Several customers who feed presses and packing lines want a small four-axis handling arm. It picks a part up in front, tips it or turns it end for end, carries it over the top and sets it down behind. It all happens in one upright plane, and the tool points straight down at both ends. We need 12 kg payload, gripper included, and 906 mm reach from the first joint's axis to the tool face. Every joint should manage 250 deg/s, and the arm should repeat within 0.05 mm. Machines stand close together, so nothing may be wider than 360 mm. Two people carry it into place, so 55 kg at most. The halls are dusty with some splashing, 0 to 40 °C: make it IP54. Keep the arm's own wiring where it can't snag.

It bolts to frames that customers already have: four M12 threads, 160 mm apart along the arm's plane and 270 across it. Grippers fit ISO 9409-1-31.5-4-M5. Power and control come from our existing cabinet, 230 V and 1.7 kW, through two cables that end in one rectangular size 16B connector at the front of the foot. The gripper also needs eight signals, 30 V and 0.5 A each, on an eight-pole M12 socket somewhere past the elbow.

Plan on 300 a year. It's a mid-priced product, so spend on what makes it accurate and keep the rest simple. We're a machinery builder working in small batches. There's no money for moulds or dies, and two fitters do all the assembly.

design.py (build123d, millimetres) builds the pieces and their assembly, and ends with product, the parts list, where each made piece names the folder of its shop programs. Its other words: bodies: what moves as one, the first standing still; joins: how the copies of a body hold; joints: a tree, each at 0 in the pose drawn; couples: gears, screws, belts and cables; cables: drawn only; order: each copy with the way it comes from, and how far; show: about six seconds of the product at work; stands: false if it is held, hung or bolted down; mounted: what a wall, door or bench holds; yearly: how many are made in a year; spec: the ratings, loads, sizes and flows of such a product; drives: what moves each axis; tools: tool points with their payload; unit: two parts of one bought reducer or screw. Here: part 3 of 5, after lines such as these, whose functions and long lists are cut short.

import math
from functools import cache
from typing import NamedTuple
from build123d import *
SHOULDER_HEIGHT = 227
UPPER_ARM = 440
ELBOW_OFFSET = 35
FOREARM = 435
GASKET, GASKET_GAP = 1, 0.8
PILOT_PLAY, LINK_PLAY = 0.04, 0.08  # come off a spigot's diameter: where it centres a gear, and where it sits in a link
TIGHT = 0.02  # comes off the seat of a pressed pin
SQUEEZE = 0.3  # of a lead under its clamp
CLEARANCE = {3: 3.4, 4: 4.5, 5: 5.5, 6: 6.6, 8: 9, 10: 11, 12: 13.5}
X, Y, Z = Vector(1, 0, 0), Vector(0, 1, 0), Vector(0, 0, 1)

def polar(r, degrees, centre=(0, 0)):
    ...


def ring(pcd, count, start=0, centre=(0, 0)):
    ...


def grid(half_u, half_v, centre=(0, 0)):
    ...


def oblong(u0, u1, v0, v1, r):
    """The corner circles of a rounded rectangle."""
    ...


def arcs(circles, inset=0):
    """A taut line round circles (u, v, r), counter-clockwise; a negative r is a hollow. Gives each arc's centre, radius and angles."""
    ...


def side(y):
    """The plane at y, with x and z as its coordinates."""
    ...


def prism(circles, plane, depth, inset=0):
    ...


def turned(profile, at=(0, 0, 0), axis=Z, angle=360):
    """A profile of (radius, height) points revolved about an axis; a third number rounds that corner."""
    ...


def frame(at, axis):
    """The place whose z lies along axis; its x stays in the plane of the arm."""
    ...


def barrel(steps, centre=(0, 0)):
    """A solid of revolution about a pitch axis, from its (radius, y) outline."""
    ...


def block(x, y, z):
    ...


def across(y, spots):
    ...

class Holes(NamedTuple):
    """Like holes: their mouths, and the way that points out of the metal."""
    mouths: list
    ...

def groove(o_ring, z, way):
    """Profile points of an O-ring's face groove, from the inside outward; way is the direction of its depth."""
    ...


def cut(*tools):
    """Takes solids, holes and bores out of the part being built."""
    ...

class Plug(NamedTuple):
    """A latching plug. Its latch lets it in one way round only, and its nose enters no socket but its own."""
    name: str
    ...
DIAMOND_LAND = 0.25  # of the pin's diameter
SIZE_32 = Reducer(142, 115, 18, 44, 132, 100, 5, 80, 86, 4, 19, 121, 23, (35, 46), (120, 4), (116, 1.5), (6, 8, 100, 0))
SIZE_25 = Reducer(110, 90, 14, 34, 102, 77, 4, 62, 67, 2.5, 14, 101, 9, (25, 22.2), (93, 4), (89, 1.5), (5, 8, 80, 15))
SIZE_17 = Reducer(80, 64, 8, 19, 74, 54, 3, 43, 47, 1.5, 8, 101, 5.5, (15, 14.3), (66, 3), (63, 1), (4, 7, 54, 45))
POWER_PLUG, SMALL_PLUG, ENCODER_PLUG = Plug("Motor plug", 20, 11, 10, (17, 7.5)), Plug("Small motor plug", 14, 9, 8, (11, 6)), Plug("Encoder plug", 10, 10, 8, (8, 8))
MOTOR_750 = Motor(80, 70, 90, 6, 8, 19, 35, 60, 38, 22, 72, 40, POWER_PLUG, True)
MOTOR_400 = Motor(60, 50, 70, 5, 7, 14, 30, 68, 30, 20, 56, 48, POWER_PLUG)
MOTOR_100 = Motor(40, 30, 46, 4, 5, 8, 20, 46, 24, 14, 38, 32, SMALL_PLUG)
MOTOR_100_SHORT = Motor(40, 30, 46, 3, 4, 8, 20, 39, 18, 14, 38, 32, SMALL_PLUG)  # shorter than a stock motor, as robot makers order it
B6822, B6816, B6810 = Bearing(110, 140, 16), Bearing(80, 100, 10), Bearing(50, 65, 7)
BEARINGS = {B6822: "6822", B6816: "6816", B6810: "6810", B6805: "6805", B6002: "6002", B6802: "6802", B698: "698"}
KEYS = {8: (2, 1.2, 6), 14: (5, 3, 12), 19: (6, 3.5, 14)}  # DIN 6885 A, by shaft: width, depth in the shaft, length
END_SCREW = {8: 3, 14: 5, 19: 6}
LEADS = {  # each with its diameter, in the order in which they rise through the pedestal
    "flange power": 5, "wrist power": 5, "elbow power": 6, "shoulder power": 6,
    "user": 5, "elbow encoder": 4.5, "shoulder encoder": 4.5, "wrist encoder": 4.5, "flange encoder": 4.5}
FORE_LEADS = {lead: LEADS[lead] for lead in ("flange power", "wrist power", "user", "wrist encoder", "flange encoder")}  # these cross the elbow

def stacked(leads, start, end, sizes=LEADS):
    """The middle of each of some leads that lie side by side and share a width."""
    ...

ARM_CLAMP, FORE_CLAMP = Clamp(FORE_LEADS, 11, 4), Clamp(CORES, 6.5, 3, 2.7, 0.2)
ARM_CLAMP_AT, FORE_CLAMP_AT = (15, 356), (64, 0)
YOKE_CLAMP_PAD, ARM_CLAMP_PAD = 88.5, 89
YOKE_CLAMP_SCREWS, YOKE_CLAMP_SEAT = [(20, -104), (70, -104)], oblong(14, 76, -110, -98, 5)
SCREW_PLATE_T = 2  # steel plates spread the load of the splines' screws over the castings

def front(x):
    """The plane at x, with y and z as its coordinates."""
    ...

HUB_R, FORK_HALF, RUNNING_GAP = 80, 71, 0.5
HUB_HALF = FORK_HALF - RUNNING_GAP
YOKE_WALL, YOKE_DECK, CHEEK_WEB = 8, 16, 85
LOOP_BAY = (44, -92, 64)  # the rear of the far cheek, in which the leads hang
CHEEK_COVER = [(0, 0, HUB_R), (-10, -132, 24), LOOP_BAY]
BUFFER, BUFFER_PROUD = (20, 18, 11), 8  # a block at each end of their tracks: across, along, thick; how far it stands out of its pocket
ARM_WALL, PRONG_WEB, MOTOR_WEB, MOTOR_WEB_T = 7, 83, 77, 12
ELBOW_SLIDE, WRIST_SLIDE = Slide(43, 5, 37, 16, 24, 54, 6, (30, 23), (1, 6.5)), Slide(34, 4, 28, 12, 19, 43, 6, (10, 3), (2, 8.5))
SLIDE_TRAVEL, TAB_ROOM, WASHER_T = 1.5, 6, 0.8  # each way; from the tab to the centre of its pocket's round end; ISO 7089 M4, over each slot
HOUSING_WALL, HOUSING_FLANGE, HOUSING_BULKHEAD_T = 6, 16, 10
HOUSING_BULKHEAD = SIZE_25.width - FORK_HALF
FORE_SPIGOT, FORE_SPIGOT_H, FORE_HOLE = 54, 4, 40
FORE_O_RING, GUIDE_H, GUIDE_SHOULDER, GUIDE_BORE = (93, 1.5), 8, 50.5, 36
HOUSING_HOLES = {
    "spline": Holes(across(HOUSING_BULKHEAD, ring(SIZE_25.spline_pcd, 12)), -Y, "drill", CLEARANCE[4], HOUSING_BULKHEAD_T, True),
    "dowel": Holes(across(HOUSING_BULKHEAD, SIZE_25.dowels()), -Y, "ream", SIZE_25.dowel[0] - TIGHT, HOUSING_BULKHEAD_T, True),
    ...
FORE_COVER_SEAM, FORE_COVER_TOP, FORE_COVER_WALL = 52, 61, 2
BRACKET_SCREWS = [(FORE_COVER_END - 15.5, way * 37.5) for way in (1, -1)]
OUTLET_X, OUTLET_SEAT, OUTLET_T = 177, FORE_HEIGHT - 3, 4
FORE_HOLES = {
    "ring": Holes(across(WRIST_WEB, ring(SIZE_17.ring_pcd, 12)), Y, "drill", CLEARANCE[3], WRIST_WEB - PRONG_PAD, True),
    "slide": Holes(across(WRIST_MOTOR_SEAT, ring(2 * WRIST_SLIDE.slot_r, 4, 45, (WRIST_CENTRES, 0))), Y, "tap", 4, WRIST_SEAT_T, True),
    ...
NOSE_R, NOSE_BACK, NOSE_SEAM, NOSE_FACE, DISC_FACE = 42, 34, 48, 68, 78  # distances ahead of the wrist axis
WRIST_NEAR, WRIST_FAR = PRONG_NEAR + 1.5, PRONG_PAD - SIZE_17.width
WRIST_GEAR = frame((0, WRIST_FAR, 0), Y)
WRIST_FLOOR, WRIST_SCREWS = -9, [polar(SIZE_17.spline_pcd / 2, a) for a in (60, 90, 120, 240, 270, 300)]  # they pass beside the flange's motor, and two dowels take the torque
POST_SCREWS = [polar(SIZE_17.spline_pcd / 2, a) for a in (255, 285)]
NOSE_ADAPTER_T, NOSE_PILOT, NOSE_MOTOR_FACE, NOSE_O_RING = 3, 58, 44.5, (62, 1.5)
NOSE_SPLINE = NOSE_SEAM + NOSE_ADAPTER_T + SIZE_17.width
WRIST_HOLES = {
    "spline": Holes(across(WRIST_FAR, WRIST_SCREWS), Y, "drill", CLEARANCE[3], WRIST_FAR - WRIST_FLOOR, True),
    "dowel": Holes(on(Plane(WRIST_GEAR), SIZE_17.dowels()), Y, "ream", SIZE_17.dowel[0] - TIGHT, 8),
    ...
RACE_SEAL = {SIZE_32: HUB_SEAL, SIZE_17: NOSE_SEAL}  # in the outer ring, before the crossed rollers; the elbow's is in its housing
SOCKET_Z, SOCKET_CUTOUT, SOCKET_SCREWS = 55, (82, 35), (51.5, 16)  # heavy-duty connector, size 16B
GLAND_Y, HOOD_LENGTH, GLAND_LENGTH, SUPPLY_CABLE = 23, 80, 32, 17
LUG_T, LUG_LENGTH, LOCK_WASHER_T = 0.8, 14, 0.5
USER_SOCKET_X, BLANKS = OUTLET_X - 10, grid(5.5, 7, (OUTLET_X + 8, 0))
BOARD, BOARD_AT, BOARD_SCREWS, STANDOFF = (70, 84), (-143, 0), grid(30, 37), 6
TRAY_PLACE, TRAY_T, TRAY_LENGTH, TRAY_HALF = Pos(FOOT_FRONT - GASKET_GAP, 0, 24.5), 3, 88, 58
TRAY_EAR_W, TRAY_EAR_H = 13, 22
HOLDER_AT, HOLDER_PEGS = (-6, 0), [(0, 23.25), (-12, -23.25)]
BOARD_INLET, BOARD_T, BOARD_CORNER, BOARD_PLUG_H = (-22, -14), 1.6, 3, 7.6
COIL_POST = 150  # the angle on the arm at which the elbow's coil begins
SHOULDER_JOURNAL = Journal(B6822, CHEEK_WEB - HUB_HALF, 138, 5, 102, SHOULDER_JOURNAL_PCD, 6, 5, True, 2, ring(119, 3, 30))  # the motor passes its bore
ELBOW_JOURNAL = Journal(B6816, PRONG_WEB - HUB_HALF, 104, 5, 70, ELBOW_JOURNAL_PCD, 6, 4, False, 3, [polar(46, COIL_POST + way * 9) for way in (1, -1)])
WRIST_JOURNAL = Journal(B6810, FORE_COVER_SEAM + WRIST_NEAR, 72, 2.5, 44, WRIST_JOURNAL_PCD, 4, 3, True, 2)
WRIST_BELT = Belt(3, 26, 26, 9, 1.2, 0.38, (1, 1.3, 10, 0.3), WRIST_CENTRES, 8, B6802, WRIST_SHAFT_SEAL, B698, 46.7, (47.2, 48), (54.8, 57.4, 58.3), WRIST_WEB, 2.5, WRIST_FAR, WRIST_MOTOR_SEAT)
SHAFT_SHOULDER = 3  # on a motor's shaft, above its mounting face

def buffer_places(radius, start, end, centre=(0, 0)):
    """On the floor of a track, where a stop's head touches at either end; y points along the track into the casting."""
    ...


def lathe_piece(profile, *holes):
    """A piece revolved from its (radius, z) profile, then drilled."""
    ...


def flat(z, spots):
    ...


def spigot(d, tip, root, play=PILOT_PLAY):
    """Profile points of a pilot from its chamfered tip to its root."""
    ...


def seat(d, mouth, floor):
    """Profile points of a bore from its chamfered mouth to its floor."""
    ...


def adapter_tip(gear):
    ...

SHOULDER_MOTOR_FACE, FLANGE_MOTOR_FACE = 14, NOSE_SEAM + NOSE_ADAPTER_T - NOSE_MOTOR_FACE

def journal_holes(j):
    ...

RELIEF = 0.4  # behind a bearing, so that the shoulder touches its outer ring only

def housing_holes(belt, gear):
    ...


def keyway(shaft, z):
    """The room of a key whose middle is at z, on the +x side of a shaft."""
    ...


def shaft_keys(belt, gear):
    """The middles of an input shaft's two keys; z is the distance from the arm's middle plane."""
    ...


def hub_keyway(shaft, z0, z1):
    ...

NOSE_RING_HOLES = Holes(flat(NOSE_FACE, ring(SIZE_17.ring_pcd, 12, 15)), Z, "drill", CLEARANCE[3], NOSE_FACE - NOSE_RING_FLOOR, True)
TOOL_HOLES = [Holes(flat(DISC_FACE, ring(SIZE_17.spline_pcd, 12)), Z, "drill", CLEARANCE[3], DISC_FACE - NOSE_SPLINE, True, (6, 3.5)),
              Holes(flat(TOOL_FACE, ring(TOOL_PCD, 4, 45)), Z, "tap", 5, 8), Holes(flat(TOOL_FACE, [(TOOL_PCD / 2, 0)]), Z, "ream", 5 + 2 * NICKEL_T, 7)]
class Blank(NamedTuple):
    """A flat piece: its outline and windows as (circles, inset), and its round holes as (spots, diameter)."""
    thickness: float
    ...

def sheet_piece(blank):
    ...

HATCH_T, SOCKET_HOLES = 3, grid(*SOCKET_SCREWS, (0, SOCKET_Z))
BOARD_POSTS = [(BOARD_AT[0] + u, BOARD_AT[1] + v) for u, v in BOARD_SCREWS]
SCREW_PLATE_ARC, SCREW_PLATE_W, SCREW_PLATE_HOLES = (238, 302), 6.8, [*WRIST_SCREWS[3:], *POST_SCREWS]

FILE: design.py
def make_wrist_screw_plate():
    start, end = SCREW_PLATE_ARC
    with BuildPart() as plate:
        with BuildSketch():
            SlotArc(Edge.make_circle(SIZE_17.spline_pcd / 2, start_angle=start, end_angle=end), SCREW_PLATE_W)
            with Locations(*SCREW_PLATE_HOLES):
                Circle(CLEARANCE[3] / 2, mode=Mode.SUBTRACT)
        extrude(amount=SCREW_PLATE_T)
    return plate.part


def slide_holes(slide, motor):
    """The motor's tapped holes, and the jack screw's in the tab, which points along +x to the joint."""
    return [Holes(flat(slide.t, ring(motor.pcd, 4)), Z, "tap", motor.screw, slide.t, True), Holes([Vector(slide.tab_at, 0, slide.jack_h)], X, "tap", 4, slide.t, True)]


def bent_tab(at, height, t, way):
    """The section of a tab that is bent up with an inner radius of t; its outer face stands at x = at, and looks along way."""
    root, inner = at - way * 2 * t, at - way * t
    with BuildSketch() as section:
        with BuildLine():
            RadiusArc((root, 0), (at, 2 * t), -2 * t * way)
            Polyline((at, 2 * t), (at, height), (inner, height), (inner, 2 * t))
            RadiusArc((inner, 2 * t), (root, t), t * way)
            Line((root, t), (root, 0))
        make_face()
    return section.sketch


def motor_plate(slide, motor):
    t, root = slide.t, slide.tab_at - 2 * slide.t
    with BuildPart() as plate:
        with BuildSketch():
            Circle(slide.r)
            Rectangle(root, slide.tab_w, align=(Align.MIN, Align.CENTER))
            Circle(motor.pilot / 2 + 0.15, mode=Mode.SUBTRACT)
            with Locations(*ring(2 * slide.slot_r, 4, 45)):
                SlotCenterToCenter(2 * SLIDE_TRAVEL, CLEARANCE[4], mode=Mode.SUBTRACT)
        extrude(amount=t)
        extrude(Plane.XZ * bent_tab(slide.tab_at, slide.tab_h, t, 1), slide.tab_w / 2, both=True)
        cut(*slide_holes(slide, motor))
    return plate.part


def make_elbow_motor_plate():
    return motor_plate(ELBOW_SLIDE, MOTOR_400)


def make_wrist_motor_plate():
    return motor_plate(WRIST_SLIDE, MOTOR_100)


# ---------------------------------------------------------------- holders of the harness, and the board
def clamp_bar(clamp):
    with BuildPart() as bar:
        with BuildSketch():
            SlotCenterToCenter(clamp.span, 2.75 * clamp.screw)
        extrude(amount=clamp.height)
        with BuildSketch(Plane.XZ):
            for lead, d in clamp.leads.items():
                with Locations((clamp.offset(lead), 0)):
                    SlotOverall(2 * (d - clamp.squeeze), d + 0.2, rotation=90)
        extrude(amount=10, both=True, mode=Mode.SUBTRACT)
        cut(Holes(flat(clamp.height, clamp.screws((0, 0))), Z, "drill", CLEARANCE[clamp.screw], clamp.height, True, (1.5 * clamp.screw + 1.5, clamp.screw + 0.5)))
    return bar.part


def make_arm_clamp():
    return clamp_bar(ARM_CLAMP)


def make_forearm_clamp():
    return clamp_bar(FORE_CLAMP)


# At the shoulder the leads stand on edge in two layers, power outside and signals inside, and curl one way only. From a tie on the yoke they go along a fence over
# the axis, hang in a greased bend in the bay, and wind on a drum round the motor's tail. Over the range the drum takes up 180, and the bend rises and falls by
# 95; its radius is the drum's, 45 for the 6 mm leads. The pieces are drawn in their links' coordinates.
TIE_W, TIE_T = 2.5, 1
LOOP_SEAT, LOOP_FLOOR, LOOP_TOP, LOOP_WALL = CHEEK_WEB + SHOULDER_JOURNAL.flange_t, 92, 116, 2
OUTER_LAYER = stacked(["flange power", "wrist power", "elbow power", "shoulder power"], LOOP_FLOOR, LOOP_TOP)  # the y of each lead

INNER_LAYER = stacked(["user", "wrist encoder", "flange encoder", "elbow encoder", "shoulder encoder"], LOOP_FLOOR, LOOP_TOP)
OUTER_R, INNER_R = 45, 39.7
COLLAR_R, LOOP_OUTSIDE = INNER_R - LEADS["user"] / 2, OUTER_R + LEADS["elbow power"] / 2
LOOP_THICK, FENCE_R = LOOP_OUTSIDE - COLLAR_R, HUB_R - LOOP_BAY[2] + LOOP_OUTSIDE
FENCE_REAR, FENCE_FRONT = (angle % 360 for angle in arcs(CHEEK_COVER)[0][2:])  # where its two straight runs leave its arc
YOKE_TIE, LOOP_ENTRY, COLLAR_TIE = 80, 88, 70  # so far down the front run the leads are tied, and come up through the floor; the other tie's angle on the arm
MOTOR_TAIL = SIZE_32.width + SHOULDER_MOTOR_FACE + MOTOR_750.stator + MOTOR_750.brake - FORK_HALF  # the y of the brake's end
COLLAR_SCREWS, COLLAR_BASE_T, COLLAR_ARC = [polar(31, a) for a in (100, 260)], 3, (COLLAR_TIE - 8, 300)
COMB_Y = (70, 76)
COMB = {"flange power": 43, "wrist power": 35, "elbow power": 26.5, "user": 12, "wrist encoder": 4.5, "flange encoder": -3, "elbow encoder": -10.5}  # where the leads pass the journal
YOKE_CLAMP_HOLES = {size: Holes(across(LOOP_FLOOR, spots), Y, "drill", CLEARANCE[size], LOOP_FLOOR - YOKE_CLAMP_PAD, True, (round(2.24 * size + 0.1, 1),))
                    for size, spots in ((4, YOKE_CLAMP_SCREWS), (3, SHOULDER_JOURNAL.holder))}


def sector(radii, ys, angles):
    """A part of a ring about the y axis."""
    (r0, r1), (y0, y1) = radii, ys
    return turned([(r0, -y0), (r1, -y0), (r1, -y1), (r0, -y1)], angle=angles[1] - angles[0]).moved(frame((0, 0, 0), -Y) * Rot(0, 0, angles[0]))


def toward(angle):
    """The place whose x points from a pitch axis to that angle; its z is the counter-clockwise tangent."""
    return Rot(0, -angle, 0)


def make_yoke_clamp():
    """The loop's floor, with a fence that keeps it off the castings, and to which its fixed end is tied."""
    inside = FENCE_R - LOOP_THICK - 3
    with BuildPart() as tray:
        add(prism(CHEEK_COVER, side(LOOP_TOP), LOOP_TOP - LOOP_SEAT, HUB_R - FENCE_R - LOOP_WALL))
        add(prism(YOKE_CLAMP_SEAT, side(LOOP_SEAT), LOOP_SEAT - YOKE_CLAMP_PAD))
        cut(prism(CHEEK_COVER, side(LOOP_TOP), LOOP_TOP - LOOP_FLOOR, HUB_R - FENCE_R), barrel([(LOOP_OUTSIDE + 2, 0), (LOOP_OUTSIDE + 2, LOOP_TOP)]))
        cut(block((inside, HUB_R), (0, LOOP_TOP), (LOOP_ENTRY, 170)).moved(toward(FENCE_FRONT)))
        cut(block((inside, HUB_R), (0, LOOP_FLOOR), (YOKE_TIE - TIE_W, YOKE_TIE + TIE_W)).moved(toward(FENCE_FRONT)))
        cut(*YOKE_CLAMP_HOLES.values())
    return tray.part


def make_lead_collar():
    """Is screwed to the shoulder motor's brake. The loop winds on its drum, and its comb holds the leads off the journal's sleeve."""
    drum, skirt, base = (COLLAR_R - LOOP_WALL, COLLAR_R), (MOTOR_750.brake_d / 2 + 0.4, MOTOR_750.brake_d / 2 + 2), (MOTOR_TAIL, MOTOR_TAIL + COLLAR_BASE_T)
    comb = min(COMB.values()) - 6, max(COMB.values()) + 7
    with BuildPart() as collar:
        add([sector((MOTOR_750.encoder_d / 2 + 4, skirt[1]), base, COLLAR_ARC), sector((drum[0], skirt[1]), base, (comb[0], COLLAR_ARC[0]))])
        add([sector(drum, (base[1], LOOP_TOP), COLLAR_ARC), sector((drum[1], LOOP_OUTSIDE), (LOOP_SEAT, LOOP_FLOOR), (COLLAR_TIE + 4, COLLAR_ARC[1]))])
        add([sector(skirt, (COMB_Y[1], MOTOR_TAIL), comb), sector((skirt[0], LOOP_OUTSIDE), COMB_Y, comb)])
        with BuildSketch(side(COMB_Y[1])):
            for lead, angle in COMB.items():
                with Locations(polar(OUTER_R + 4, angle)):
                    SlotCenterToCenter(8, LEADS[lead] - SQUEEZE, rotation=angle)
        extrude(amount=COMB_Y[1] - COMB_Y[0], mode=Mode.SUBTRACT)
        cut(sector((drum[0] - 1, drum[1] + 1), (LOOP_SEAT, LOOP_FLOOR), (COLLAR_TIE - 3, COLLAR_TIE + 3)))
        cut(Holes(across(base[1], COLLAR_SCREWS), Y, "drill", CLEARANCE[3], COLLAR_BASE_T, True))
    return collar.part


# At the elbow five leads lie in a loose, greased coil of two layers, so they bend and don't twist. It runs from a post on the arm's journal round a drum in the
# housing, 2.8 turns as drawn. At -195 degrees it has wound to 3.3 turns just clear of the drum, and at +65 it has opened to a radius of 56 in a room of 58.
SPOOL_R, SPOOL_WALL, SPOOL_BAND, SPOOL_SWELL = 31.5, 4, 15.2, 1.27  # of post and drum; the width of the leads on them; how much wider the coil lies between
SPOOL_Y, SPOOL_TIE, SPOOL_TURNS = (39.5, -11.5), 235, 3  # the middle of the band on post and drum; the angle of the drum's tie
SPOOL_LAYERS = {SPOOL_R + 2.25: stacked(["flange encoder", "wrist encoder"], -4.8, 4.8), SPOOL_R + 7: stacked(["user", "wrist power", "flange power"], -SPOOL_BAND / 2, SPOOL_BAND / 2)}
SPOOL_FLOOR, SPOOL_BASE_T, POST_SEAT = HOUSING_BULKHEAD + HOUSING_BULKHEAD_T, 3.5, PRONG_WEB + ELBOW_JOURNAL.flange_t


def tie_slot(angle, y):
    return sector((SPOOL_R - SPOOL_WALL - 1, SPOOL_R + 1), (y - 1, y + 1), (angle - 4, angle + 4))


def make_coil_post():
    """Stands between two of the journal's screws, and reaches through its sleeve into the housing."""
    angles, top = (COIL_POST - 23, COIL_POST + 23), POST_SEAT + SPOOL_BASE_T
    with BuildPart() as post:
        add(sector((SPOOL_R - SPOOL_WALL, SPOOL_R), (SPOOL_Y[0] - SPOOL_BAND / 2, top), angles))
        add(sector((SPOOL_R, ELBOW_JOURNAL.flange_d / 2 - 1), (POST_SEAT, top), angles))
        cut(tie_slot(COIL_POST, SPOOL_Y[0] + SPOOL_BAND / 2 + 1), Holes(across(top, ELBOW_JOURNAL.holder), Y, "drill", CLEARANCE[3], SPOOL_BASE_T, True))
    return post.part


def make_coil_drum():
    """A cup on the housing's bulkhead, inside the screw ring; it carries the coil, and sets its least radius."""
    top, floor = SPOOL_Y[0] - SPOOL_BAND / 2 - 3, SPOOL_FLOOR + SPOOL_BASE_T
    with BuildPart() as drum:
        add(turned([(0, SPOOL_FLOOR), (SPOOL_R, SPOOL_FLOOR), (SPOOL_R, top, 2), (SPOOL_R - SPOOL_WALL, top), (SPOOL_R - SPOOL_WALL, floor, 1), (0, floor)], axis=Y))
        cut(*(tie_slot(SPOOL_TIE, SPOOL_Y[1] + way * (SPOOL_BAND / 2 + 1)) for way in (1, -1)))
        cut(Holes([mouth + Y * SPOOL_BASE_T for mouth in HOUSING_HOLES["drum"].mouths], Y, "drill", CLEARANCE[3], SPOOL_BASE_T, True))
    return drum.part


GUIDE_PROFILE = [(GUIDE_BORE / 2 + 2, 0), *spigot(FORE_SPIGOT, 0, GUIDE_H, 0.2), (GUIDE_BORE / 2 + 2, GUIDE_H), (GUIDE_BORE / 2, GUIDE_H - 2), (GUIDE_BORE / 2, 2)]


def make_lead_guide():
    """A bush that is shut in between the elbow housing and the forearm's spigot; the plugs pass it."""
    return lathe_piece(GUIDE_PROFILE)


# The forearm's bracket takes the strain of the elbow's leads, and holds the two sockets at which the wrist is unplugged.
BRACKET_T, BRACKET_Y, BRACKET_WALL, BRACKET_TIE = 3, -30, BRACKET_SCREWS[0][0] - 4, 247
TONGUE_HALF, TONGUE = 12.2, (BRACKET_Y - 2.5 - BRACKET_T, BRACKET_Y - 2.5)
BRACKET_LANES = stacked(list(FORE_LEADS), -TONGUE_HALF, TONGUE_HALF)  # the z of each lead under the tie
SOCKET_RIM, SOCKET_PROUD, SOCKET_DEPTH = (2, 3), 4, 12
LATCH_GAP, LATCH_T, LATCH_W, LATCH_BARB = 0.7, 0.8, 3, 0.5
LEAD_SOCKETS = {lead: (plug, frame((BRACKET_WALL - SOCKET_PROUD, BRACKET_Y, 20 * way), -X) * Rot(0, 0, -90 * way))
                for lead, plug, way in (("flange power", SMALL_PLUG, -1), ("flange encoder", ENCODER_PLUG, 1))}


def socket_half(plug):
    return plug.length / 2 + SOCKET_RIM[0], plug.width / 2 + SOCKET_RIM[1]


def make_socket_bracket():
    wall, land, (x, z) = (BRACKET_WALL, BRACKET_WALL + BRACKET_T), -FORE_COVER_SEAM, BRACKET_SCREWS[0]
    with BuildPart() as bracket:
        add(prism([(x, z, 4), (x, -z, 4)], side(land), BRACKET_T))
        add(block(wall, (land, BRACKET_Y + 14), (-31, 31)))
        cut(block((0, 300), (TONGUE[1], 0), (-8, 8)))
        for start, half in ((wall[1], TONGUE_HALF - 2), (BRACKET_TIE - 8, TONGUE_HALF), (BRACKET_TIE + 2, TONGUE_HALF + 2)):  # narrow between the sockets, with ears behind the tie
            add(block((start, BRACKET_TIE + 5), TONGUE, (-half, half)))
        add(block((wall[1], BRACKET_TIE - 5), (TONGUE[0] - 5, TONGUE[0]), (-BRACKET_T / 2, BRACKET_T / 2)))
        for plug, place in LEAD_SOCKETS.values():
            u, v = socket_half(plug)[0] + LATCH_GAP + LATCH_T + 0.1, socket_half(plug)[1] + 0.2
            cut(block((-u, u), (-v, v), (-SOCKET_DEPTH, 0)).moved(place))
        cut(Holes(across(land - BRACKET_T, BRACKET_SCREWS), -Y, "drill", CLEARANCE[3], BRACKET_T, True))
    return bracket.part


# The cores of the wrist's two leads lie in two flat bands, one on the other, in a greased coil about its axis. It winds and unwinds by a third of a turn, or 6%:
# no core comes under 7.5 diameters of radius or meets its neighbour, and the widest stays inside the sleeve.
COIL_BANDS = {"flange power": (10, 18.7, -1.2), "flange encoder": (11.8, 18.7, 0.7)}  # inner and outer radius, and place beside the middle of the two
COIL_TURNS, COIL_START, COIL_END = 5.5, -56.75, -30.2
POST_FOOT, POST_LEG, POST_T = WRIST_FLOOR - SCREW_PLATE_T, 4, 3
POST_Z, POST_GRIP = (-24, -18.6), 3.6


def make_lead_post():
    """Stands astride one of the spline's screws; the coil's end is tied to it, so that nothing pulls at the motor's plugs."""
    deck, r = POST_FOOT - POST_LEG, SCREW_PLATE_W / 2 - 0.1
    with BuildPart() as post:
        add([barrel([(r, POST_FOOT), (r, deck)], spot) for spot in POST_SCREWS])
        add(prism([(*spot, r) for spot in POST_SCREWS], side(deck), POST_T))
        add(block((-4, 4), (COIL_END - POST_GRIP / 2, deck), POST_Z))
        cut(block((-1.7, 1.7), (COIL_END + POST_GRIP / 2, COIL_END + POST_GRIP / 2 + 2), (-30, 0)))
        cut(Holes(across(deck - POST_T, POST_SCREWS), -Y, "drill", CLEARANCE[3], POST_LEG + POST_T, True))
    return post.part


TIES = {  # what each goes round
    "Loop tie": (LOOP_WALL + LOOP_THICK - SQUEEZE, LOOP_TOP - LOOP_FLOOR), "Coil tie": (SPOOL_WALL + LEADS["wrist encoder"] + LEADS["user"] - SQUEEZE, SPOOL_BAND),
    "Bracket tie": (2 * TONGUE_HALF, BRACKET_T + LEADS["user"] - SQUEEZE), "Post tie": (13.8, POST_GRIP)}

TRAY_POSTS = Holes(flat(TRAY_T, [(x - TRAY_PLACE.position.X, y) for x, y in BOARD_POSTS]), Z, "tap", 3, TRAY_T, True)
TRAY_EARS = Holes([Vector(TRAY_T, y, z - TRAY_PLACE.position.Z) for y, z in SOCKET_HOLES if z < SOCKET_Z], X, "drill", CLEARANCE[4], TRAY_T, True)
TRAY_FRONT = 2 * TRAY_T + 2


def make_board_tray():
    """Hangs on the socket's lower screws, so that board and cell come out with the connector panel."""
    with BuildPart() as tray:
        with BuildSketch():
            with Locations((TRAY_FRONT, 0)):
                Rectangle(TRAY_LENGTH - TRAY_FRONT, 2 * TRAY_HALF, align=(Align.MIN, Align.CENTER))
            fillet(vertices().group_by(Axis.X)[-1], 6)
            with Locations(*((2 * TRAY_T, way * (TRAY_HALF - TRAY_EAR_W / 2)) for way in (1, -1))):
                Rectangle(TRAY_FRONT, TRAY_EAR_W, align=(Align.MIN, Align.CENTER))
        extrude(amount=TRAY_T)
        for way in (1, -1):
            extrude(side(way * (TRAY_HALF - TRAY_EAR_W / 2)) * bent_tab(0, TRAY_EAR_H, TRAY_T, -1), TRAY_EAR_W / 2, both=True)
        cut(TRAY_POSTS, TRAY_EARS)
    return tray.part


def make_battery_board():
    with BuildPart() as board:
        with BuildSketch():
            RectangleRounded(*BOARD, BOARD_CORNER)
            with Locations(*BOARD_SCREWS):
                Circle(1.6, mode=Mode.SUBTRACT)
            with Locations(*HOLDER_PEGS):
                Circle(1.3, mode=Mode.SUBTRACT)
        extrude(amount=BOARD_T)
    return board.part


SPLINE_O_RING = {SIZE_25: (69, 1)}


def diaphragm(gear):
    """The outer face of the hat's brim, which flexes and so lies clear of whatever goes into the register."""
    return gear.width - gear.register[1] - 0.5


def race(gear, play):
    """The crossed roller's vee, as profile points along +z."""
    start = gear.spline_h + (RACE_SEAL[gear].width if gear in RACE_SEAL else 0)
    r, z, size = gear.spline_d / 2 + play, (start + diaphragm(gear) - 1.3) / 2, 0.4 * gear.screw
    return [(r, z - size), (r - size, z), (r, z + size)]


def spline_holes(gear):
    return Holes(flat(0, ring(gear.spline_pcd, 12, 15 * (gear is SIZE_32))), -Z, "tap", gear.screw, 2.5 * gear.screw)


def ring_holes(gear):
    """Blind in a ring that has no seal of its own, as its inner face lies in the grease."""
    through = gear in RACE_SEAL
    return Holes(flat(gear.width, ring(gear.ring_pcd, 12)), Z, "tap", gear.screw, gear.width - gear.spline_h - (0 if through else 5), through)


def circular_spline(gear):
    """With the inner race of the output bearing; z = 0 on its face."""
    r, bore, top = gear.spline_d / 2, gear.hat_d / 2 + 0.9, diaphragm(gear) - 1.3
    seal = groove(SPLINE_O_RING[gear], 0, 1) if gear in SPLINE_O_RING else []
    dowels = Holes(flat(0, gear.dowels()), -Z, "ream", gear.dowel[0] + TIGHT, gear.dowel[1] + 1)
    return lathe_piece([*seat(gear.pilot_d, 0, gear.pilot_h)[::-1], *seal, (r - 0.3, 0), (r, 0.3), *race(gear, 0), (r, top), (bore, top), (bore, gear.pilot_h)], spline_holes(gear), dowels)


def flexspline(gear):
    """The hat, with the outer race that its brim is fixed to. Only a ring with a seal of its own has through holes between its threads."""
    r, hat, bore, brim, rim = gear.ring_d / 2, gear.hat_d / 2, gear.spline_d / 2 + 0.03, diaphragm(gear), gear.pilot_h + 0.5
    ledge, floor, seal = gear.o_ring[0] / 2 - 0.5, gear.width - gear.register[1], RACE_SEAL.get(gear)
    mouth = [(seal.d / 2, gear.spline_h), (seal.d / 2, gear.spline_h + seal.width), (bore, gear.spline_h + seal.width)] if seal else [(bore, gear.spline_h)]
    profile = [(hat, rim), (hat, brim - 0.3), (hat + 0.3, brim), (ledge, brim), (ledge, floor), *seat(gear.register[0], gear.width, floor)[::-1], (r, gear.width), (r, gear.spline_h + 0.5), (r - 0.5, gear.spline_h),
               *mouth, *race(gear, 0.03), (bore, brim - 1), (hat + 0.8, brim - 1), (hat + 0.8, rim)]
    between = Holes(flat(gear.width, ring(gear.ring_pcd, 12, 15) if seal else []), Z, "drill", CLEARANCE[gear.screw], gear.width - gear.spline_h, True)
    return lathe_piece(profile, ring_holes(gear), between)


def wave_web(gear):
    """Where the end screw's head bears in the wave generator."""
    return gear.shaft_end - 0.6 * END_SCREW[gear.shaft]


def wave_generator(gear, bearing=None):
    """Its hub has a shoulder for the inner bearing of a belt drive."""
    r, hub, screw = gear.hat_d / 2 - 0.03, gear.hub[0] / 2, END_SCREW[gear.shaft]
    rim, disc, end = gear.pilot_h + 0.8, gear.pilot_h + 0.8 + 0.15 * gear.hat_d, gear.hub[1]
    shoulder = [(hub + 1, disc), (hub + 1, end - bearing.width), (hub, end - bearing.width)] if bearing else [(hub, disc)]
    profile = [(screw, rim), (r, rim), (r, disc), *shoulder, (hub, end - 0.3), (hub - 0.3, end), (gear.shaft / 2 + 0.5, end), (gear.shaft / 2, end - 0.5), (gear.shaft / 2, gear.shaft_end), (CLEARANCE[screw] / 2, gear.shaft_end), (CLEARANCE[screw] / 2, wave_web(gear)), (screw, wave_web(gear))]
    return lathe_piece(profile, hub_keyway(gear.shaft, gear.shaft_end, end + 1))


def motor_stator(m):
    """z = 0 on the mounting face, the shaft toward +z."""
    with BuildPart() as stator:
        with BuildSketch():
            Rectangle(m.frame, m.frame)
            Circle(m.pcd / 2 + 0.9 * m.screw, mode=Mode.INTERSECT)
        extrude(amount=-m.flange)
        with BuildSketch():
            RegularPolygon((m.frame - 1) / 2, 8, major_radius=False, rotation=22.5) if m.frame > 40 else Circle(m.brake_d / 2)
        extrude(amount=-m.stator)
        Cylinder(m.pilot / 2 - 0.01, 2.5, align=(Align.CENTER, Align.CENTER, Align.MIN))
        cut(turned([(0, 3), (m.shaft / 2 + 1.03, 3), (m.shaft / 2 + 1.03, -10), (m.frame / 4 + 0.4, -10), (m.frame / 4 + 0.4, 8 - m.stator), (m.shaft / 2 + 0.03, 8 - m.stator), (m.shaft / 2 + 0.03, -m.stator), (0, -m.stator)]))
        cut(Holes(flat(0, ring(m.pcd, 4, 45)), Z, "drill", CLEARANCE[m.screw], m.flange - 0.2, True))
    return stator.part


def motor_key(m):
    return m.shaft_length - 0.6 - KEYS[m.shaft][2] / 2


def motor_hole(m):
    return Holes([Vector(0, 0, m.shaft_length)], Z, "tap", END_SCREW[m.shaft], 2.5 * END_SCREW[m.shaft])


def motor_rotor(m):
    """Shaft, magnets, and the brake's disc."""
    r, drum, disc = m.shaft / 2, m.frame / 4, -m.stator - 3
    profile = [(0, m.shaft_length), (r - 0.3, m.shaft_length), (r, m.shaft_length - 0.3), (r, SHAFT_SHOULDER), (r + 1, SHAFT_SHOULDER), (r + 1, -10.05), (drum, -10.05), (drum, 8.05 - m.stator), (r, 8.05 - m.stator),
               (r, disc), (m.brake_d * 0.38, disc), (m.brake_d * 0.38, disc - 3), (r - 1, disc - 3), (r - 1, -m.stator - m.brake - 4), (0, -m.stator - m.brake - 4)]
    return lathe_piece(profile, motor_hole(m), keyway(m.shaft, motor_key(m)))


NOSE_DEPTH, LATCH_CATCH, ENCODER_FLAT = 3, -1.6, 5.5
REAR_PLUG_R, REAR_PLUG_ANGLES = 27.5, {"power": -33, "encoder": 9}


def latch(at, root, catch):
    """A springy arm beside the face x = at. Its barb bears at catch, and a ramp leads in beyond it."""
    way, inner, outer = math.copysign(1, catch - root), at + LATCH_GAP, at + LATCH_GAP + LATCH_T
    with BuildPart() as arm:
        with BuildSketch(Plane.XZ):
            corners = [(at, root), (outer, root), (outer, catch), (outer + LATCH_BARB, catch), (outer + LATCH_BARB, catch + 0.2 * way), (outer - 0.1, catch + 1.4 * way),
                       (inner, catch + 1.4 * way), (inner, root + 1.5 * way), (at, root + 1.5 * way)]
            Polygon(*corners[::int(way)], align=None)
        extrude(amount=LATCH_W / 2, both=True)
    return arm.part


def lead_plug(plug):
    """z = 0 on its socket's face; the latch is on the +y side."""
    with BuildPart() as housing:
        Box(plug.length, plug.width, plug.height, align=(Align.CENTER, Align.CENTER, Align.MIN))
        Box(*plug.nose, NOSE_DEPTH, align=(Align.CENTER, Align.CENTER, Align.MAX))
        add(latch(plug.width / 2, plug.height, LATCH_CATCH), rotation=(0, 0, 90))
    return housing.part


def plug_room(plug, place=Location()):
    """The hollows of a socket: for the nose, for the latch, and for its barb."""
    (u, v), arm, floor, half = (size / 2 + 0.05 for size in plug.nose), plug.width / 2 + LATCH_GAP + LATCH_T + 0.05, -NOSE_DEPTH - 0.2, LATCH_W / 2 + 0.2
    rooms = block((-u, u), (-v, v), (floor, 0)), block((-half, half), (0, arm), (floor, 0)), block((-half, half), (0, arm + LATCH_BARB), (floor, LATCH_CATCH + 0.05))
    return [room.moved(place) for room in rooms]


def lead_socket(plug):
    """Ends a lead of the harness, and snaps into the bracket's wall from behind."""
    (u, v), wall = socket_half(plug), -SOCKET_PROUD - BRACKET_T
    with BuildPart() as housing:
        add([block((-u, u), (-v, v), (-SOCKET_DEPTH, 0)), block((-u, u), (-v - 1.5, v + 1.5), (wall - 2, wall))])
        with PolarLocations(0, 2):
            add(latch(u, -SOCKET_DEPTH, 0.1 - SOCKET_PROUD))
        cut(*plug_room(plug))
    return housing.part


def plug_seats(m):
    """The power and the encoder plug, each with its place: side by side on the encoder's flat, or on the brake's end round the encoder."""
    z, plugs = -m.stator - m.brake, {"power": m.plug, "encoder": ENCODER_PLUG}
    if m.rear_plugs:
        return {kind: (plug, Rot(0, 0, REAR_PLUG_ANGLES[kind]) * Pos(REAR_PLUG_R, 0, z) * Rot(180, 0, 0) * Rot(0, 0, -90)) for kind, plug in plugs.items()}
    return {kind: (plug, Pos(m.shaft / 2 + ENCODER_FLAT, way * (plug.width / 2 + 0.75), z - m.encoder / 2) * Rot(0, 90, 0) * Rot(0, 0, 90 - 90 * way)) for (kind, plug), way in zip(plugs.items(), (1, -1))}


def sockets(m):
    return [room for seat_of in plug_seats(m).values() for room in plug_room(*seat_of)]


def brake_holes(m):
    return Holes(flat(-m.stator - m.brake, COLLAR_SCREWS * m.rear_plugs), -Z, "tap", 3, 7)


def motor_brake(m):
    r, z = m.brake_d / 2, -m.stator
    return lathe_piece([(r - 3, z), (r, z), (r, z - m.brake), (m.shaft / 2, z - m.brake), (m.shaft / 2, z - 6.2), (r - 3, z - 6.2)], *[*sockets(m), brake_holes(m)] * m.rear_plugs)


def motor_encoder(m):
    r, z = m.encoder_d / 2, -m.stator - m.brake
    with BuildPart() as encoder:
        add(turned([(m.shaft / 2, z), (r, z), (r, z - m.encoder, 1.5), (0, z - m.encoder), (0, z - 5), (m.shaft / 2, z - 5)]))
        if not m.rear_plugs:
            split(bisect_by=front(m.shaft / 2 + ENCODER_FLAT), keep=Keep.BOTTOM)
            cut(*sockets(m))
    return encoder.part


def cable_tie(length, height):
    """Drawn tight round so much, with its head on the -x side and its tail cut off."""
    with BuildPart() as tie:
        with BuildSketch():
            RectangleRounded(length + 2 * TIE_T, height + 2 * TIE_T, TIE_T)
            Rectangle(length, height, mode=Mode.SUBTRACT)
        extrude(amount=TIE_W / 2, both=True)
        add(block((-length / 2 - TIE_T - 3, -length / 2 - TIE_T), (-1.6, 1.6), (-2, 2)))
    return tie.part


def bearing_ring(b, outer):
    """One ring of a sealed ball bearing, on z = 0; the outer carries the balls, as a ridge."""
    middle, size, play = (b.bore + b.d) / 4, (b.d - b.bore) / 10, 0.03 * outer
    r, face = (b.d if outer else b.bore) / 2, (size if outer else -size)
    track = [(middle + face, 0), (middle + face, 0.4), (middle + play, 0.4), (middle + play, b.width / 2 - size), (middle + play - size, b.width / 2),
             (middle + play, b.width / 2 + size), (middle + play, b.width - 0.4), (middle + face, b.width - 0.4), (middle + face, b.width)]
    edge = -0.3 if outer else 0.3
    return lathe_piece([(r, 0.3), (r + edge, 0), *track, (r + edge, b.width), (r, b.width - 0.3)])


def lip_seal(s):
    r, outer, wall = s.bore / 2, s.d / 2, (s.d - s.bore) / 7
    return lathe_piece([(outer, 0), (outer, s.width), (r + wall, s.width), (r, s.width * 0.3), (r + wall, 0.3), (r + 1.8 * wall, s.width - wall), (outer - wall, s.width - wall), (outer - wall, 0)])


def o_ring(size):
    return Solid.make_torus((size[0] + size[1]) / 2, size[1] / 2)


def belt_loop(belt):
    """The motor's pulley lies along -x."""
    wheels = [(0, 0, belt.tip_r(belt.teeth)), (-belt.centres, 0, belt.tip_r(belt.motor_teeth))]
    return sheet_piece(Blank(belt.width, (wheels, -belt.thickness), ((wheels, -0.01),)))


def cap_screw(d, length):
    """ISO 4762"""
    head = {3: 5.5, 4: 7, 5: 8.5, 6: 10, 8: 13, 10: 16}[d]
    return socket_screw([(head / 2, 0), (head / 2, d - d / 10), (head / 2 - d / 10, d)], d, length, {3: 2.5, 4: 3, 5: 4, 6: 5, 8: 6, 10: 8}[d])


def sunk_screw(d, length):
    """ISO 10642"""
    return socket_screw([(d / 2, -0.62 * d), (1.12 * d, 0)], d, length, {3: 2, 4: 2.5, 5: 3}[d])


def button_screw(d, length):
    """ISO 7380"""
    r, h = {3: 2.85, 4: 3.8, 5: 4.75}[d], 0.55 * d
    return socket_screw([(r, 0), (r, h / 5), (r * 0.8, h * 0.7), (r * 0.5, h)], d, length, {3: 2, 4: 2.5, 5: 3}[d])


def socket_screw(head, d, length, key):
    top = head[-1][1]
    with BuildPart() as screw:
        add(lathe_piece([(0, -length), (d / 2, -length), *([(d / 2, 0)] if head[0][0] > d / 2 else []), *head, (0, top)]))
        with BuildSketch(Plane.XY.offset(top)):
            RegularPolygon(key / 2, 6, major_radius=False)
        extrude(amount=-0.45 * d, mode=Mode.SUBTRACT)
    return screw.part


def hexagon(across_flats, z0, z1):
    with BuildPart() as nut:
        with BuildSketch(Plane.XY.offset(z0)):
            RegularPolygon(across_flats / 2, 6, major_radius=False)
        extrude(amount=z1 - z0)
    return nut.part


def rod(d, z0, z1):
    return Solid.make_cylinder(d / 2, z1 - z0, Plane.XY.offset(z0))


def dowel(d, length):
    return lathe_piece([(0, 0), (d / 2 - 0.4, 0), (d / 2, 1), (d / 2, length - 1), (d / 2 - 0.4, length), (0, length)])


def diamond_pin(gear, length):
    """The shank, below z = 0, is pressed into the link. The head goes into the spline; it is relieved toward +x and -x, and bears on two lands."""
    d, head = gear.dowel[:2]
    r, land = (d - PILOT_PLAY) / 2, DIAMOND_LAND * d / 2
    with BuildPart() as pin:
        add(lathe_piece([(0, head - length), (d / 2 - 0.4, head - length), (d / 2, head - length + 1), (d / 2, 0), (r, 0), (r, head - 1), (r - 0.4, head), (0, head)]))
        with BuildSketch():
            Circle(d)
            flank, ridge = math.sqrt(r * r - land * land), land + r * math.tan(math.radians(30))
            Polygon((ridge, 0), (land, flank), (land, d / 2), (-land, d / 2), (-land, flank), (-ridge, 0), (-land, -flank), (-land, -d / 2), (land, -d / 2), (land, -flank), align=None, mode=Mode.SUBTRACT)
        extrude(amount=head, mode=Mode.SUBTRACT)
    return pin.part


def buffer():
    return block((-BUFFER[0] / 2, BUFFER[0] / 2), (0, BUFFER[1]), (0, BUFFER[2]))


HOOD, SOCKET_FLANGE_T = (94, 43), 4
LEVER, LEVER_Y, LEVER_T, LEVER_PIVOT, LEVER_ROLLER = [(58, 12, 4), (52, 19, 4), (33, 26, 5), (30, 10, 5)], 24, 2, (32, 10), (34, 25)


def locking_lever():
    """Reaches round one end of the hood: two cheeks, each with its pivot and roller, and the bar that they are pushed by."""
    with BuildPart() as lever:
        add(block((LEVER[0][0] - 1, LEVER[0][0] + 2), (-LEVER_Y, LEVER_Y), (LEVER[0][1] - 3, LEVER[0][1] + 3)))
        for way in (1, -1):
            add(prism(LEVER, side(way * LEVER_Y), -way * LEVER_T))
            add([barrel([(r, way * LEVER_Y), (r, way * (LEVER_Y + LEVER_T + 2))], spot) for spot, r in ((LEVER_PIVOT, 2.5), (LEVER_ROLLER, 3.5))])
            add(block((LEVER_PIVOT[0] + 7, LEVER_PIVOT[0] + 11), sorted((way * (HOOD[1] / 2 + 0.2), way * (LEVER_Y + 1))), (0, LEVER_PIVOT[1])))
    return lever.part


def bulkhead_socket():
    """Size 16B with its insert and two locking levers; z = 0 on the panel, x along its length."""
    with BuildPart() as socket:
        with BuildSketch():
            RectangleRounded(113, HOOD[1] + 2, 4)
            with Locations(*grid(*SOCKET_SCREWS)):
                Circle(CLEARANCE[4] / 2, mode=Mode.SUBTRACT)
        extrude(amount=SOCKET_FLANGE_T)
        with BuildSketch(Plane.XY.offset(-14)):
            RectangleRounded(SOCKET_CUTOUT[0] - 2, SOCKET_CUTOUT[1] - 2, 3)
        extrude(amount=36)
        with PolarLocations(0, 2):
            add(locking_lever())
    return socket.part


def socket_seal():
    return sheet_piece(Blank(GASKET, (oblong(-56.5, 56.5, -22.5, 22.5, 4), 0), ((oblong(-41, 41, -17.5, 17.5, 2), 0),), ((grid(*SOCKET_SCREWS), CLEARANCE[4]),)))


def earth_lug():
    """A ring terminal, with its barrel along +x."""
    with BuildPart() as lug:
        with BuildSketch():
            Circle(4)
            Rectangle(LUG_LENGTH, 3.6, align=(Align.MIN, Align.CENTER))
            Circle(2.15, mode=Mode.SUBTRACT)
        extrude(amount=LUG_T)
        with BuildSketch(front(LUG_LENGTH)):
            with Locations((0, 2)):
                Circle(2)
        extrude(amount=-6)
    return lug.part


def washer(bore, d, thickness):
    return lathe_piece([(bore / 2, 0), (d / 2, 0), (d / 2, thickness), (bore / 2, thickness)])


def hood():
    with BuildPart() as shell:
        for z, (length, width) in ((SOCKET_FLANGE_T, HOOD), (52, HOOD), (64, (86, 36)), (HOOD_LENGTH, (82, 34))):
            with BuildSketch(Plane.XY.offset(z)):
                RectangleRounded(length, width, 8)
        loft(ruled=True)
        with BuildSketch(Plane.XZ):
            Polygon((-38, SOCKET_FLANGE_T), (38, SOCKET_FLANGE_T), (38, 24), (0, 46), (-38, 24), align=None)
        extrude(amount=HOOD[1] / 2 + 1.5, both=True)
        with Locations((0, 0, 37)):
            Box(HOOD[0] + 3, 6, 28)
        with BuildSketch():
            RectangleRounded(SOCKET_CUTOUT[0] - 2, SOCKET_CUTOUT[1] - 2, 3)
        extrude(amount=58, mode=Mode.SUBTRACT)
        with Locations(*((x, 0, HOOD_LENGTH) for x in (GLAND_Y, -GLAND_Y))):
            Hole(12.5, 24)
    return shell.part


def gland():
    """M25; it shows."""
    with BuildPart() as body:
        add([rod(25, -8, 0), hexagon(30, 0, 6), turned([(0, 6), (14, 6), (14, 12), (16.5, 12), (16.5, GLAND_LENGTH, 3), (0, GLAND_LENGTH)])])
        cut(rod(SUPPLY_CABLE + 0.2, -9, GLAND_LENGTH + 1))
    return body.part


def user_socket():
    with BuildPart() as socket:
        add([hexagon(17, 0, 3), rod(12, -12, 3), rod(14, 3, 10)])
        cut(rod(9, 3, 11))
    return socket.part


USER_PLUG_GRIP, USER_PLUG_LENGTH = 4.5, 22


def user_plug():
    """M12, A-coded; z = 0 on the end of the socket, on whose thread its nut goes."""
    return lathe_piece([(0, 0), (6, 0), (6, USER_PLUG_GRIP), (7.5, USER_PLUG_GRIP), (7.5, -6), (6, -7), (4.5, USER_PLUG_GRIP - USER_PLUG_LENGTH), (0, USER_PLUG_GRIP - USER_PLUG_LENGTH)])


def nut(across_flats, d, height):
    return hexagon(across_flats, 0, height).cut(rod(d, -1, height + 1))


def standoff():
    return hexagon(5.5, 0, STANDOFF).fuse(rod(3, -TRAY_T, 0)).cut(rod(3, 1, STANDOFF + 1))


def jack_screw(slide):
    """ISO 4017 M4"""
    return hexagon(7, 0, 2.8).fuse(rod(4, -slide.jack[0], 0))


def oil_plug():
    """DIN 908 M16x1.5"""
    return socket_screw([(10.5, 0), (10.5, 3)], 16, 12, 8)


def drain_plug():
    return socket_screw([(6, 0), (6, 3)], 8, 8, 4)


def blanking_plug():
    return socket_screw([(3.5, 0), (3.5, 3.5), (3, 4)], 4, OUTLET_T, 2.5)


# ---------------------------------------------------------------- where every copy sits, in the order in which it goes on
# Screws of the drives and stops are class 12.9, tightened as far as the T6 castings bear: M3 to 1.4 N m, M4 to 3.5, M5 to 7. All go in with thread locker, which
# also seals those in through holes; metal faces that hold grease and have no O-ring get liquid sealant. Lip seals are drawn at their bores' size
ARM_PLACE = Pos(0, 0, SHOULDER_HEIGHT)
HOUSING_PLACE = ARM_PLACE * Pos(0, 0, UPPER_ARM)
FORE_PLACE = HOUSING_PLACE * Pos(-FOREARM, 0, ELBOW_OFFSET)
NOSE_PLACE = FORE_PLACE * frame((0, 0, 0), -X)
OVER = Rot(180, 0, 0)
BODIES = {name: [] for name in ("base", "upper arm", "forearm", "wrist", "flange", "shoulder rotor", "elbow input", "elbow rotor", "wrist input", "wrist rotor", "flange rotor")}
PLACES, JOINS = {}, []


def up(z):
    return Pos(0, 0, z)


def way_of(place, local=Z):
    return tuple(round(v, 6) for v in (place * Pos(local)).position - place.position)


def point_of(place, local=(0, 0, 0)):
    return tuple(round(v, 3) for v in (place * Pos(*local)).position)


def copy_of(piece, place, body):
    PLACES.setdefault(piece, []).append(place)
    BODIES[body].append(f"{piece}-{len(PLACES[piece])}")
    return BODIES[body][-1]


class Socket(NamedTuple):
    plug: Plug
    place: Location
    copy: str
    body: str

class Bench:
    """A run of assembly steps on one body, with the place that its coordinates start from."""

    def __init__(self, name, body, place=Location()):
        self.name, self.body, self.place, self.steps = name, body, place, []

    def step(self, copies, way, travel):
        self.steps.append({"put": copies, **({"from": way, "travel": travel} if self.steps else {})})

    def put(self, piece, *places, way=Z, travel=70, body=None, join=None):
        """Copies of a piece, which come from way in their own coordinates."""
        places = [self.place * place for place in places or [Location()]]
        copies = [copy_of(piece, place, body or self.body) for place in places]
        self.step(copies, way_of(places[0], way), travel)
        JOINS.extend([copy, *join] for copy in copies if join)
        return copies[0]

    def unit(self, parts, way=Z, travel=70):
        """The parts (piece, place, body) of one bought unit."""
        copies = [copy_of(piece, self.place * place, body) for piece, place, body in parts]
        self.step(copies, way_of(self.place * parts[0][1], way), travel)
        return copies

    def screws(self, piece, holes, grip, place=Location(), travel=70, body=None):
        self.put(piece, *(place * seat for seat in holes.seats(grip)), travel=travel, body=body)

    def along(self, *moves):
        """The last step's way out, as straight moves."""
        self.steps[-1] = {"put": self.steps[-1]["put"], "path": [tuple(move) for move in moves]}

    def fit(self, group, way, travel):
        self.steps.append({"group": group.name, "steps": group.steps})
        self.steps.append({"put": ["@" + group.name], "from": tuple(way), "travel": travel})

    def bearing(self, b, place, outer_body, inner_body, seat_in, join="press", travel=70):
        outer, inner = self.unit([(f"Bearing {BEARINGS[b]} outer", place, outer_body), (f"Bearing {BEARINGS[b]} inner", place, inner_body)], travel=travel)
        JOINS.append([outer, seat_in, join])
        return inner

    def motor(self, name, m, place, rotor_body, socket_turn=0, travel=70):
        """The motor comes from behind; gives its two sockets."""
        tail = place * Rot(0, 0, socket_turn)
        parts = [(f"{name} stator", place, self.body), (f"{name} rotor", place, rotor_body), (f"{name} brake", tail, self.body), (f"{name} encoder", tail, self.body)]
        copy = self.unit(parts, -Z, travel)[-2 if m.rear_plugs else -1]
        return {kind: Socket(plug, self.place * tail * seat, copy, self.body) for kind, (plug, seat) in plug_seats(m).items()}

    def plugs(self, sockets, away):
        """Each comes in through an open cover from away, and latches."""
        for socket in sockets.values():
            self.put(socket.plug.name, self.place.inverse() * socket.place, body=socket.body, join=(socket.copy, "snap"))
            self.along(way_of(socket.place, Z * 2 * NOSE_DEPTH), away)

    def tie(self, piece, place, post):
        self.put(piece, place, join=(post, "tie"))
        self.steps[-1] = {"put": self.steps[-1]["put"], "in_place": "tied"}

    def buffers(self, track, casting):
        self.put("Buffer", *buffer_places(*track), travel=30, join=(casting, "glue"))

    def key(self, shaft, place, body, end=1):
        """A key comes along the shaft from its free end, and drops into its slot."""
        self.put(f"Key {KEYS[shaft][0]}", place, body=body)
        self.along(*(way_of(self.place * place, move) for move in (X * KEYS[shaft][0], Z * end * 30)))


def diamond_seats(holes, face, way):
    """Where diamond pins stand in the spline's face at that y: their heads point along way, and their reliefs along the radius."""
    return [Plane((mouth.X, face, mouth.Z), x_dir=(mouth.X, 0, mouth.Z), z_dir=way).location for mouth in holes.mouths]


def o_ring_place(size, face, way):
    return up(face + way * 0.38 * size[1])


def reducer(bench, name, gear, place, spline_body, ring_body, way):
    """Both splines, with the seal between them or the O-ring under them."""
    parts = [(f"Circular spline {name}", place, spline_body), (f"Flexspline {name}", place, ring_body)]
    if gear in SPLINE_O_RING:
        bench.put(f"O-ring {SPLINE_O_RING[gear][0]}", place * o_ring_place(SPLINE_O_RING[gear], 0, 1), body=spline_body)
        return bench.unit(parts, way)
    sealed, seal = Bench(f"reducer of {ring_body} and {spline_body}", ring_body, bench.place), RACE_SEAL[gear]
    copies = sealed.unit(parts)
    sealed.put(f"Seal {seal.bore}", place * up(gear.spline_h + seal.width) * OVER, join=(copies[1], "press"))
    bench.fit(sealed, way_of(bench.place * place, way), 70)
    return copies


def register_o_ring(bench, gear, place):
    """Onto the pilot that goes into the reducer at place."""
    bench.put(f"O-ring {gear.o_ring[0]}", place * o_ring_place(gear.o_ring, gear.width - gear.register[1], 1), way=-Z)


def wave(bench, name, gear, place, body, travel=70):
    copy = bench.put(f"Wave generator {name}", place, way=-Z, body=body, travel=travel)
    bench.put({3: "Screw M3x8", 5: "Screw M5x12", 6: "Screw M6x16"}[END_SCREW[gear.shaft]], place * up(wave_web(gear)) * OVER, body=body, travel=travel)
    return copy


def journal(bench, name, j, place, screw):
    """It slides into the idle bearing's inner ring, and is tightened after the drive side: its pilot's play takes up the offset of the two seats."""
    copy = bench.put(f"{name} journal", place)
    bench.screws(screw, journal_holes(j), 0, place)
    bench.put(f"{name} sleeve", place, join=(copy, "snap"))


def belt_drive(bench, name, belt, gear, size, m, motor_name, slide, axis, lean, screws):
    """Input shaft, motor and belt of one joint; axis is the joint's place, with z outward on the drive side."""
    joint = name.lower()
    cartridge, shaft_body, rotor_body = Bench(f"{joint} input shaft", bench.body, bench.place * axis), f"{joint} input", f"{joint} rotor"
    housing, hub_end = cartridge.put(f"{name} input housing", up(belt.web)), belt.spline + gear.hub[1]
    cartridge.put(f"Seal {belt.seal.bore}", up(hub_end + RELIEF), way=-Z, join=(housing, "press"))
    register_o_ring(cartridge, gear, up(belt.spline))
    outer = cartridge.bearing(belt.outer, up(belt.hub - belt.outer.width), bench.body, shaft_body, housing, "glue")  # retaining compound
    shaft = cartridge.put(f"{name} input shaft", way=-Z, body=shaft_body)
    for z, end in zip(shaft_keys(belt, gear), (-1, 1)):
        cartridge.key(belt.shaft, up(z), shaft_body, end)
    inner = cartridge.bearing(belt.inner, up(hub_end) * OVER, bench.body, shaft_body, housing, "glue")
    generator = wave(cartridge, size, gear, up(belt.spline), shaft_body)
    JOINS.extend([[outer, shaft, "press"], [inner, generator, "press"]])  # the bought hub's k5 seat is drawn at its nominal size
    driven = cartridge.put(f"{name} pulley", body=shaft_body)
    bench.fit(cartridge, way_of(cartridge.place), 90)
    bench.screws(screws["ring"], housing_holes(belt, gear), 0, axis * up(belt.web))

    along = axis * Rot(0, 0, lean)
    centre = along * Pos(-belt.centres, 0, 0)
    plate, turned_45 = centre * up(belt.motor_face), centre * Rot(0, 0, 45)
    drive = Bench(f"{joint} motor", bench.body, bench.place)
    drive.put(f"{name} motor plate", plate)
    jack_length, jack_reach = slide.jack
    drive.put(screws["jack"], plate * frame((slide.tab_at + jack_reach - jack_length, 0, slide.jack_h), -X), travel=jack_length + 5)
    plugs = drive.motor(motor_name, m, turned_45 * up(belt.motor_face), rotor_body, 135)
    drive.put(screws["motor"], *(plate * Pos(u, v, -m.flange) * OVER for u, v in ring(m.pcd, 4)), travel=120)
    drive.put(f"{name} spacer", turned_45, body=rotor_body)
    drive.key(m.shaft, turned_45 * up(belt.motor_face + motor_key(m)), rotor_body)
    driver = drive.put(f"{name} pulley" if belt.motor_teeth == belt.teeth else f"{name} motor pulley", turned_45, body=rotor_body)
    bench.fit(drive, way_of(cartridge.place), 170)
    slots = [plate * Pos(u, v, slide.t) for u, v in ring(2 * slide.slot_r, 4, 45)]
    bench.put("Washer M4", *slots)
    bench.put("Screw M4x12", *(slot * up(WASHER_T) for slot in slots))
    band = bench.put(f"{name} belt", along * up(belt.flange[1] + 0.2))
    for place, body in ((axis, shaft_body), (turned_45, rotor_body)):
        bench.put(f"{name} pulley cap", place, body=body)
        bench.put(screws["cap"], place * up(belt.cap[2]), body=body)
    return generator, {"follows": rotor_body, "drive": shaft_body, "between": [driver, driven], "belt": band}, plugs, bench.place * centre


def cover_on(bench, piece, gasket_piece, land, place, holes, screw, drawn=None):
    """A cover on its gasket; drawn is true if the cover is a mirrored one, whose holes are then mirrored too."""
    out = math.copysign(1, land)
    bench.put(gasket_piece, side(land + out * GASKET_GAP / 2 + GASKET / 2).location, way=Z * -out)
    bench.put(piece, place, way=-Y if drawn else Y)
    for name, group in holes.items():
        group = group._replace(mouths=[Vector(m.X, -m.Y, m.Z) for m in group.mouths], out=-Y) if drawn else group
        bench.screws(screw if name == "rim" else "Button screw M5x6", group, -group.sink[1], place)


# The wrist: body and pitch reducer, the flange drive through the nose, its coiled leads, then the idle bearing.
wrist = Bench("wrist", "wrist", FORE_PLACE)
wrist_body = wrist.put("Wrist body")
wrist.put("Diamond pin 4x14", *diamond_seats(WRIST_HOLES["dowel"], WRIST_FAR, Y), join=(wrist_body, "press"))
wrist_spline, _ = reducer(wrist, "17", SIZE_17, WRIST_GEAR, "wrist", "forearm", Z)
wrist.put("Wrist screw plate", *(frame((0, WRIST_FLOOR, 0), -Y) * Rot(0, 0, turn) for turn in (0, 180)))
wrist.put("Screw M3x40", *(frame((u, POST_FOOT, v), -Y) for u, v in WRIST_SCREWS), travel=90)
lead_post = wrist.put("Lead post", way=-Y)
wrist.screws("Screw M3x16", WRIST_HOLES["post"], SCREW_PLATE_T + POST_LEG + POST_T)
nose, NOSE_GEAR = Bench("flange drive", "wrist", NOSE_PLACE), up(NOSE_SPLINE) * OVER
adapter = nose.put("Flange adapter", NOSE_GEAR * up(SIZE_17.width))
nose.put("Seal 8", NOSE_GEAR * up(SIZE_17.width + adapter_tip(SIZE_17)), way=-Z, join=(adapter, "press"))
register_o_ring(nose, SIZE_17, NOSE_GEAR)
FLANGE_SOCKETS = nose.motor("Motor 100 W short", MOTOR_100_SHORT, up(NOSE_MOTOR_FACE), "flange rotor", -90)
nose.put("Screw M3x10", *(Pos(u, v, NOSE_MOTOR_FACE - MOTOR_100_SHORT.flange) * OVER for u, v in ring(MOTOR_100_SHORT.pcd, 4, 45)), travel=90)
nose.key(MOTOR_100_SHORT.shaft, up(NOSE_MOTOR_FACE + motor_key(MOTOR_100_SHORT)), "flange rotor")
flange_spline, _ = reducer(nose, "17", SIZE_17, NOSE_GEAR, "flange", "wrist", -Z)
flange_wave = wave(nose, "17", SIZE_17, NOSE_GEAR, "flange rotor")
nose_ring = nose.put("Nose ring")
nose.put("Seal 64", up(NOSE_FACE) * OVER, way=-Z, join=(nose_ring, "press"))
wrist.put("O-ring 62", frame((-NOSE_SEAM, 0, 0), -X) * o_ring_place(NOSE_O_RING, 0, -1))
wrist.fit(nose, -X, 110)
wrist.screws("Screw M3x25", NOSE_RING_HOLES, 0, frame((0, 0, 0), -X))
tool_flange = wrist.put("Tool flange", frame((0, 0, 0), -X), body="flange")
wrist.screws("Screw M3x10", TOOL_HOLES[0], -TOOL_HOLES[0].sink[1], frame((0, 0, 0), -X), body="flange")
wrist.plugs(FLANGE_SOCKETS, -Y * 50)
wrist.tie("Post tie", Plane((0, COIL_END, POST_Z[0] + TIES["Post tie"][0] / 2), x_dir=Z, z_dir=X).location, lead_post)
wrist.bearing(B6810, frame((0, WRIST_NEAR + B6810.width, 0), -Y), "wrist", "forearm", wrist_body)

# The forearm takes the wrist between its prongs, then the wrist's drive and the user outlet.
fore = Bench("forearm", "forearm", FORE_PLACE)
forearm = fore.put("Forearm")
fore.put("Pin 6x24", FORE_HOLES["jack pin"].seats(-8)[0], join=(forearm, "press"))
fore.put("Pin 6x14", FORE_HOLES["housing pin"].seats(-8)[0], join=(forearm, "press"))
fore.fit(wrist, -X, 120)
wrist_wave, WRIST_COUPLE, WRIST_SOCKETS, WRIST_MOTOR_AXIS = belt_drive(fore, "Wrist", WRIST_BELT, SIZE_17, "17", MOTOR_100, "Motor 100 W", WRIST_SLIDE, frame((0, 0, 0), Y), 180,
                                                                       {"ring": "Screw M3x16", "motor": "Screw M4x10", "cap": "Sunk screw M3x10", "jack": "Jack screw"})
journal(fore, "Wrist", WRIST_JOURNAL, frame((0, -FORE_COVER_SEAM, 0), -Y), "Sunk screw M3x8")
fore.put("Forearm clamp", frame((FORE_CLAMP_AT[0], -FORE_COVER_SEAM, FORE_CLAMP_AT[1]), -Y) * Rot(0, 0, 90))
fore.screws("Screw M3x8", FORE_HOLES["clamp"], 3)
OUTLET_TOP = OUTLET_SEAT + GASKET_GAP + OUTLET_T
outlet = Bench("user outlet", "forearm", FORE_PLACE)
outlet.put("Outlet plate", up(OUTLET_TOP - OUTLET_T))
outlet.put("User socket", Pos(USER_SOCKET_X, 0, OUTLET_TOP))
outlet.put("Socket nut", Pos(USER_SOCKET_X, 0, OUTLET_TOP - OUTLET_T) * OVER)
outlet.put("Blanking plug", *(Pos(x, y, OUTLET_TOP) for x, y in BLANKS))
fore.put("Outlet gasket", up(OUTLET_SEAT + (GASKET_GAP - GASKET) / 2))
fore.fit(outlet, Z, 40)
fore.screws("Button screw M3x10", FORE_HOLES["outlet"], GASKET_GAP + OUTLET_T)

# The elbow housing takes its reducer and idle bearing, and the forearm by four screws through its back.
elbow = Bench("elbow housing", "forearm", HOUSING_PLACE)
housing = elbow.put("Elbow housing")
elbow.put("Diamond pin 5x16", *diamond_seats(HOUSING_HOLES["dowel"], HOUSING_BULKHEAD, -Y), join=(housing, "press"))
elbow.put("Seal 110", frame((0, 8 - HUB_HALF, 0), -Y), join=(housing, "press"))
elbow_spline, _ = reducer(elbow, "25", SIZE_25, frame((0, HOUSING_BULKHEAD, 0), -Y), "forearm", "upper arm", Z)
elbow.put("Elbow screw ring", frame((0, HOUSING_BULKHEAD + HOUSING_BULKHEAD_T, 0), Y), travel=130)
elbow.put("Screw M4x20", *(frame(mouth + Y * (HOUSING_BULKHEAD_T + SCREW_PLATE_T), Y) for mouth in HOUSING_HOLES["spline"].mouths), travel=130)
elbow.bearing(B6816, frame((0, HUB_HALF - B6816.width, 0), Y), "forearm", "upper arm", housing)
elbow.screws("Screw M10x16", HOUSING_HOLES["stop"], 0)
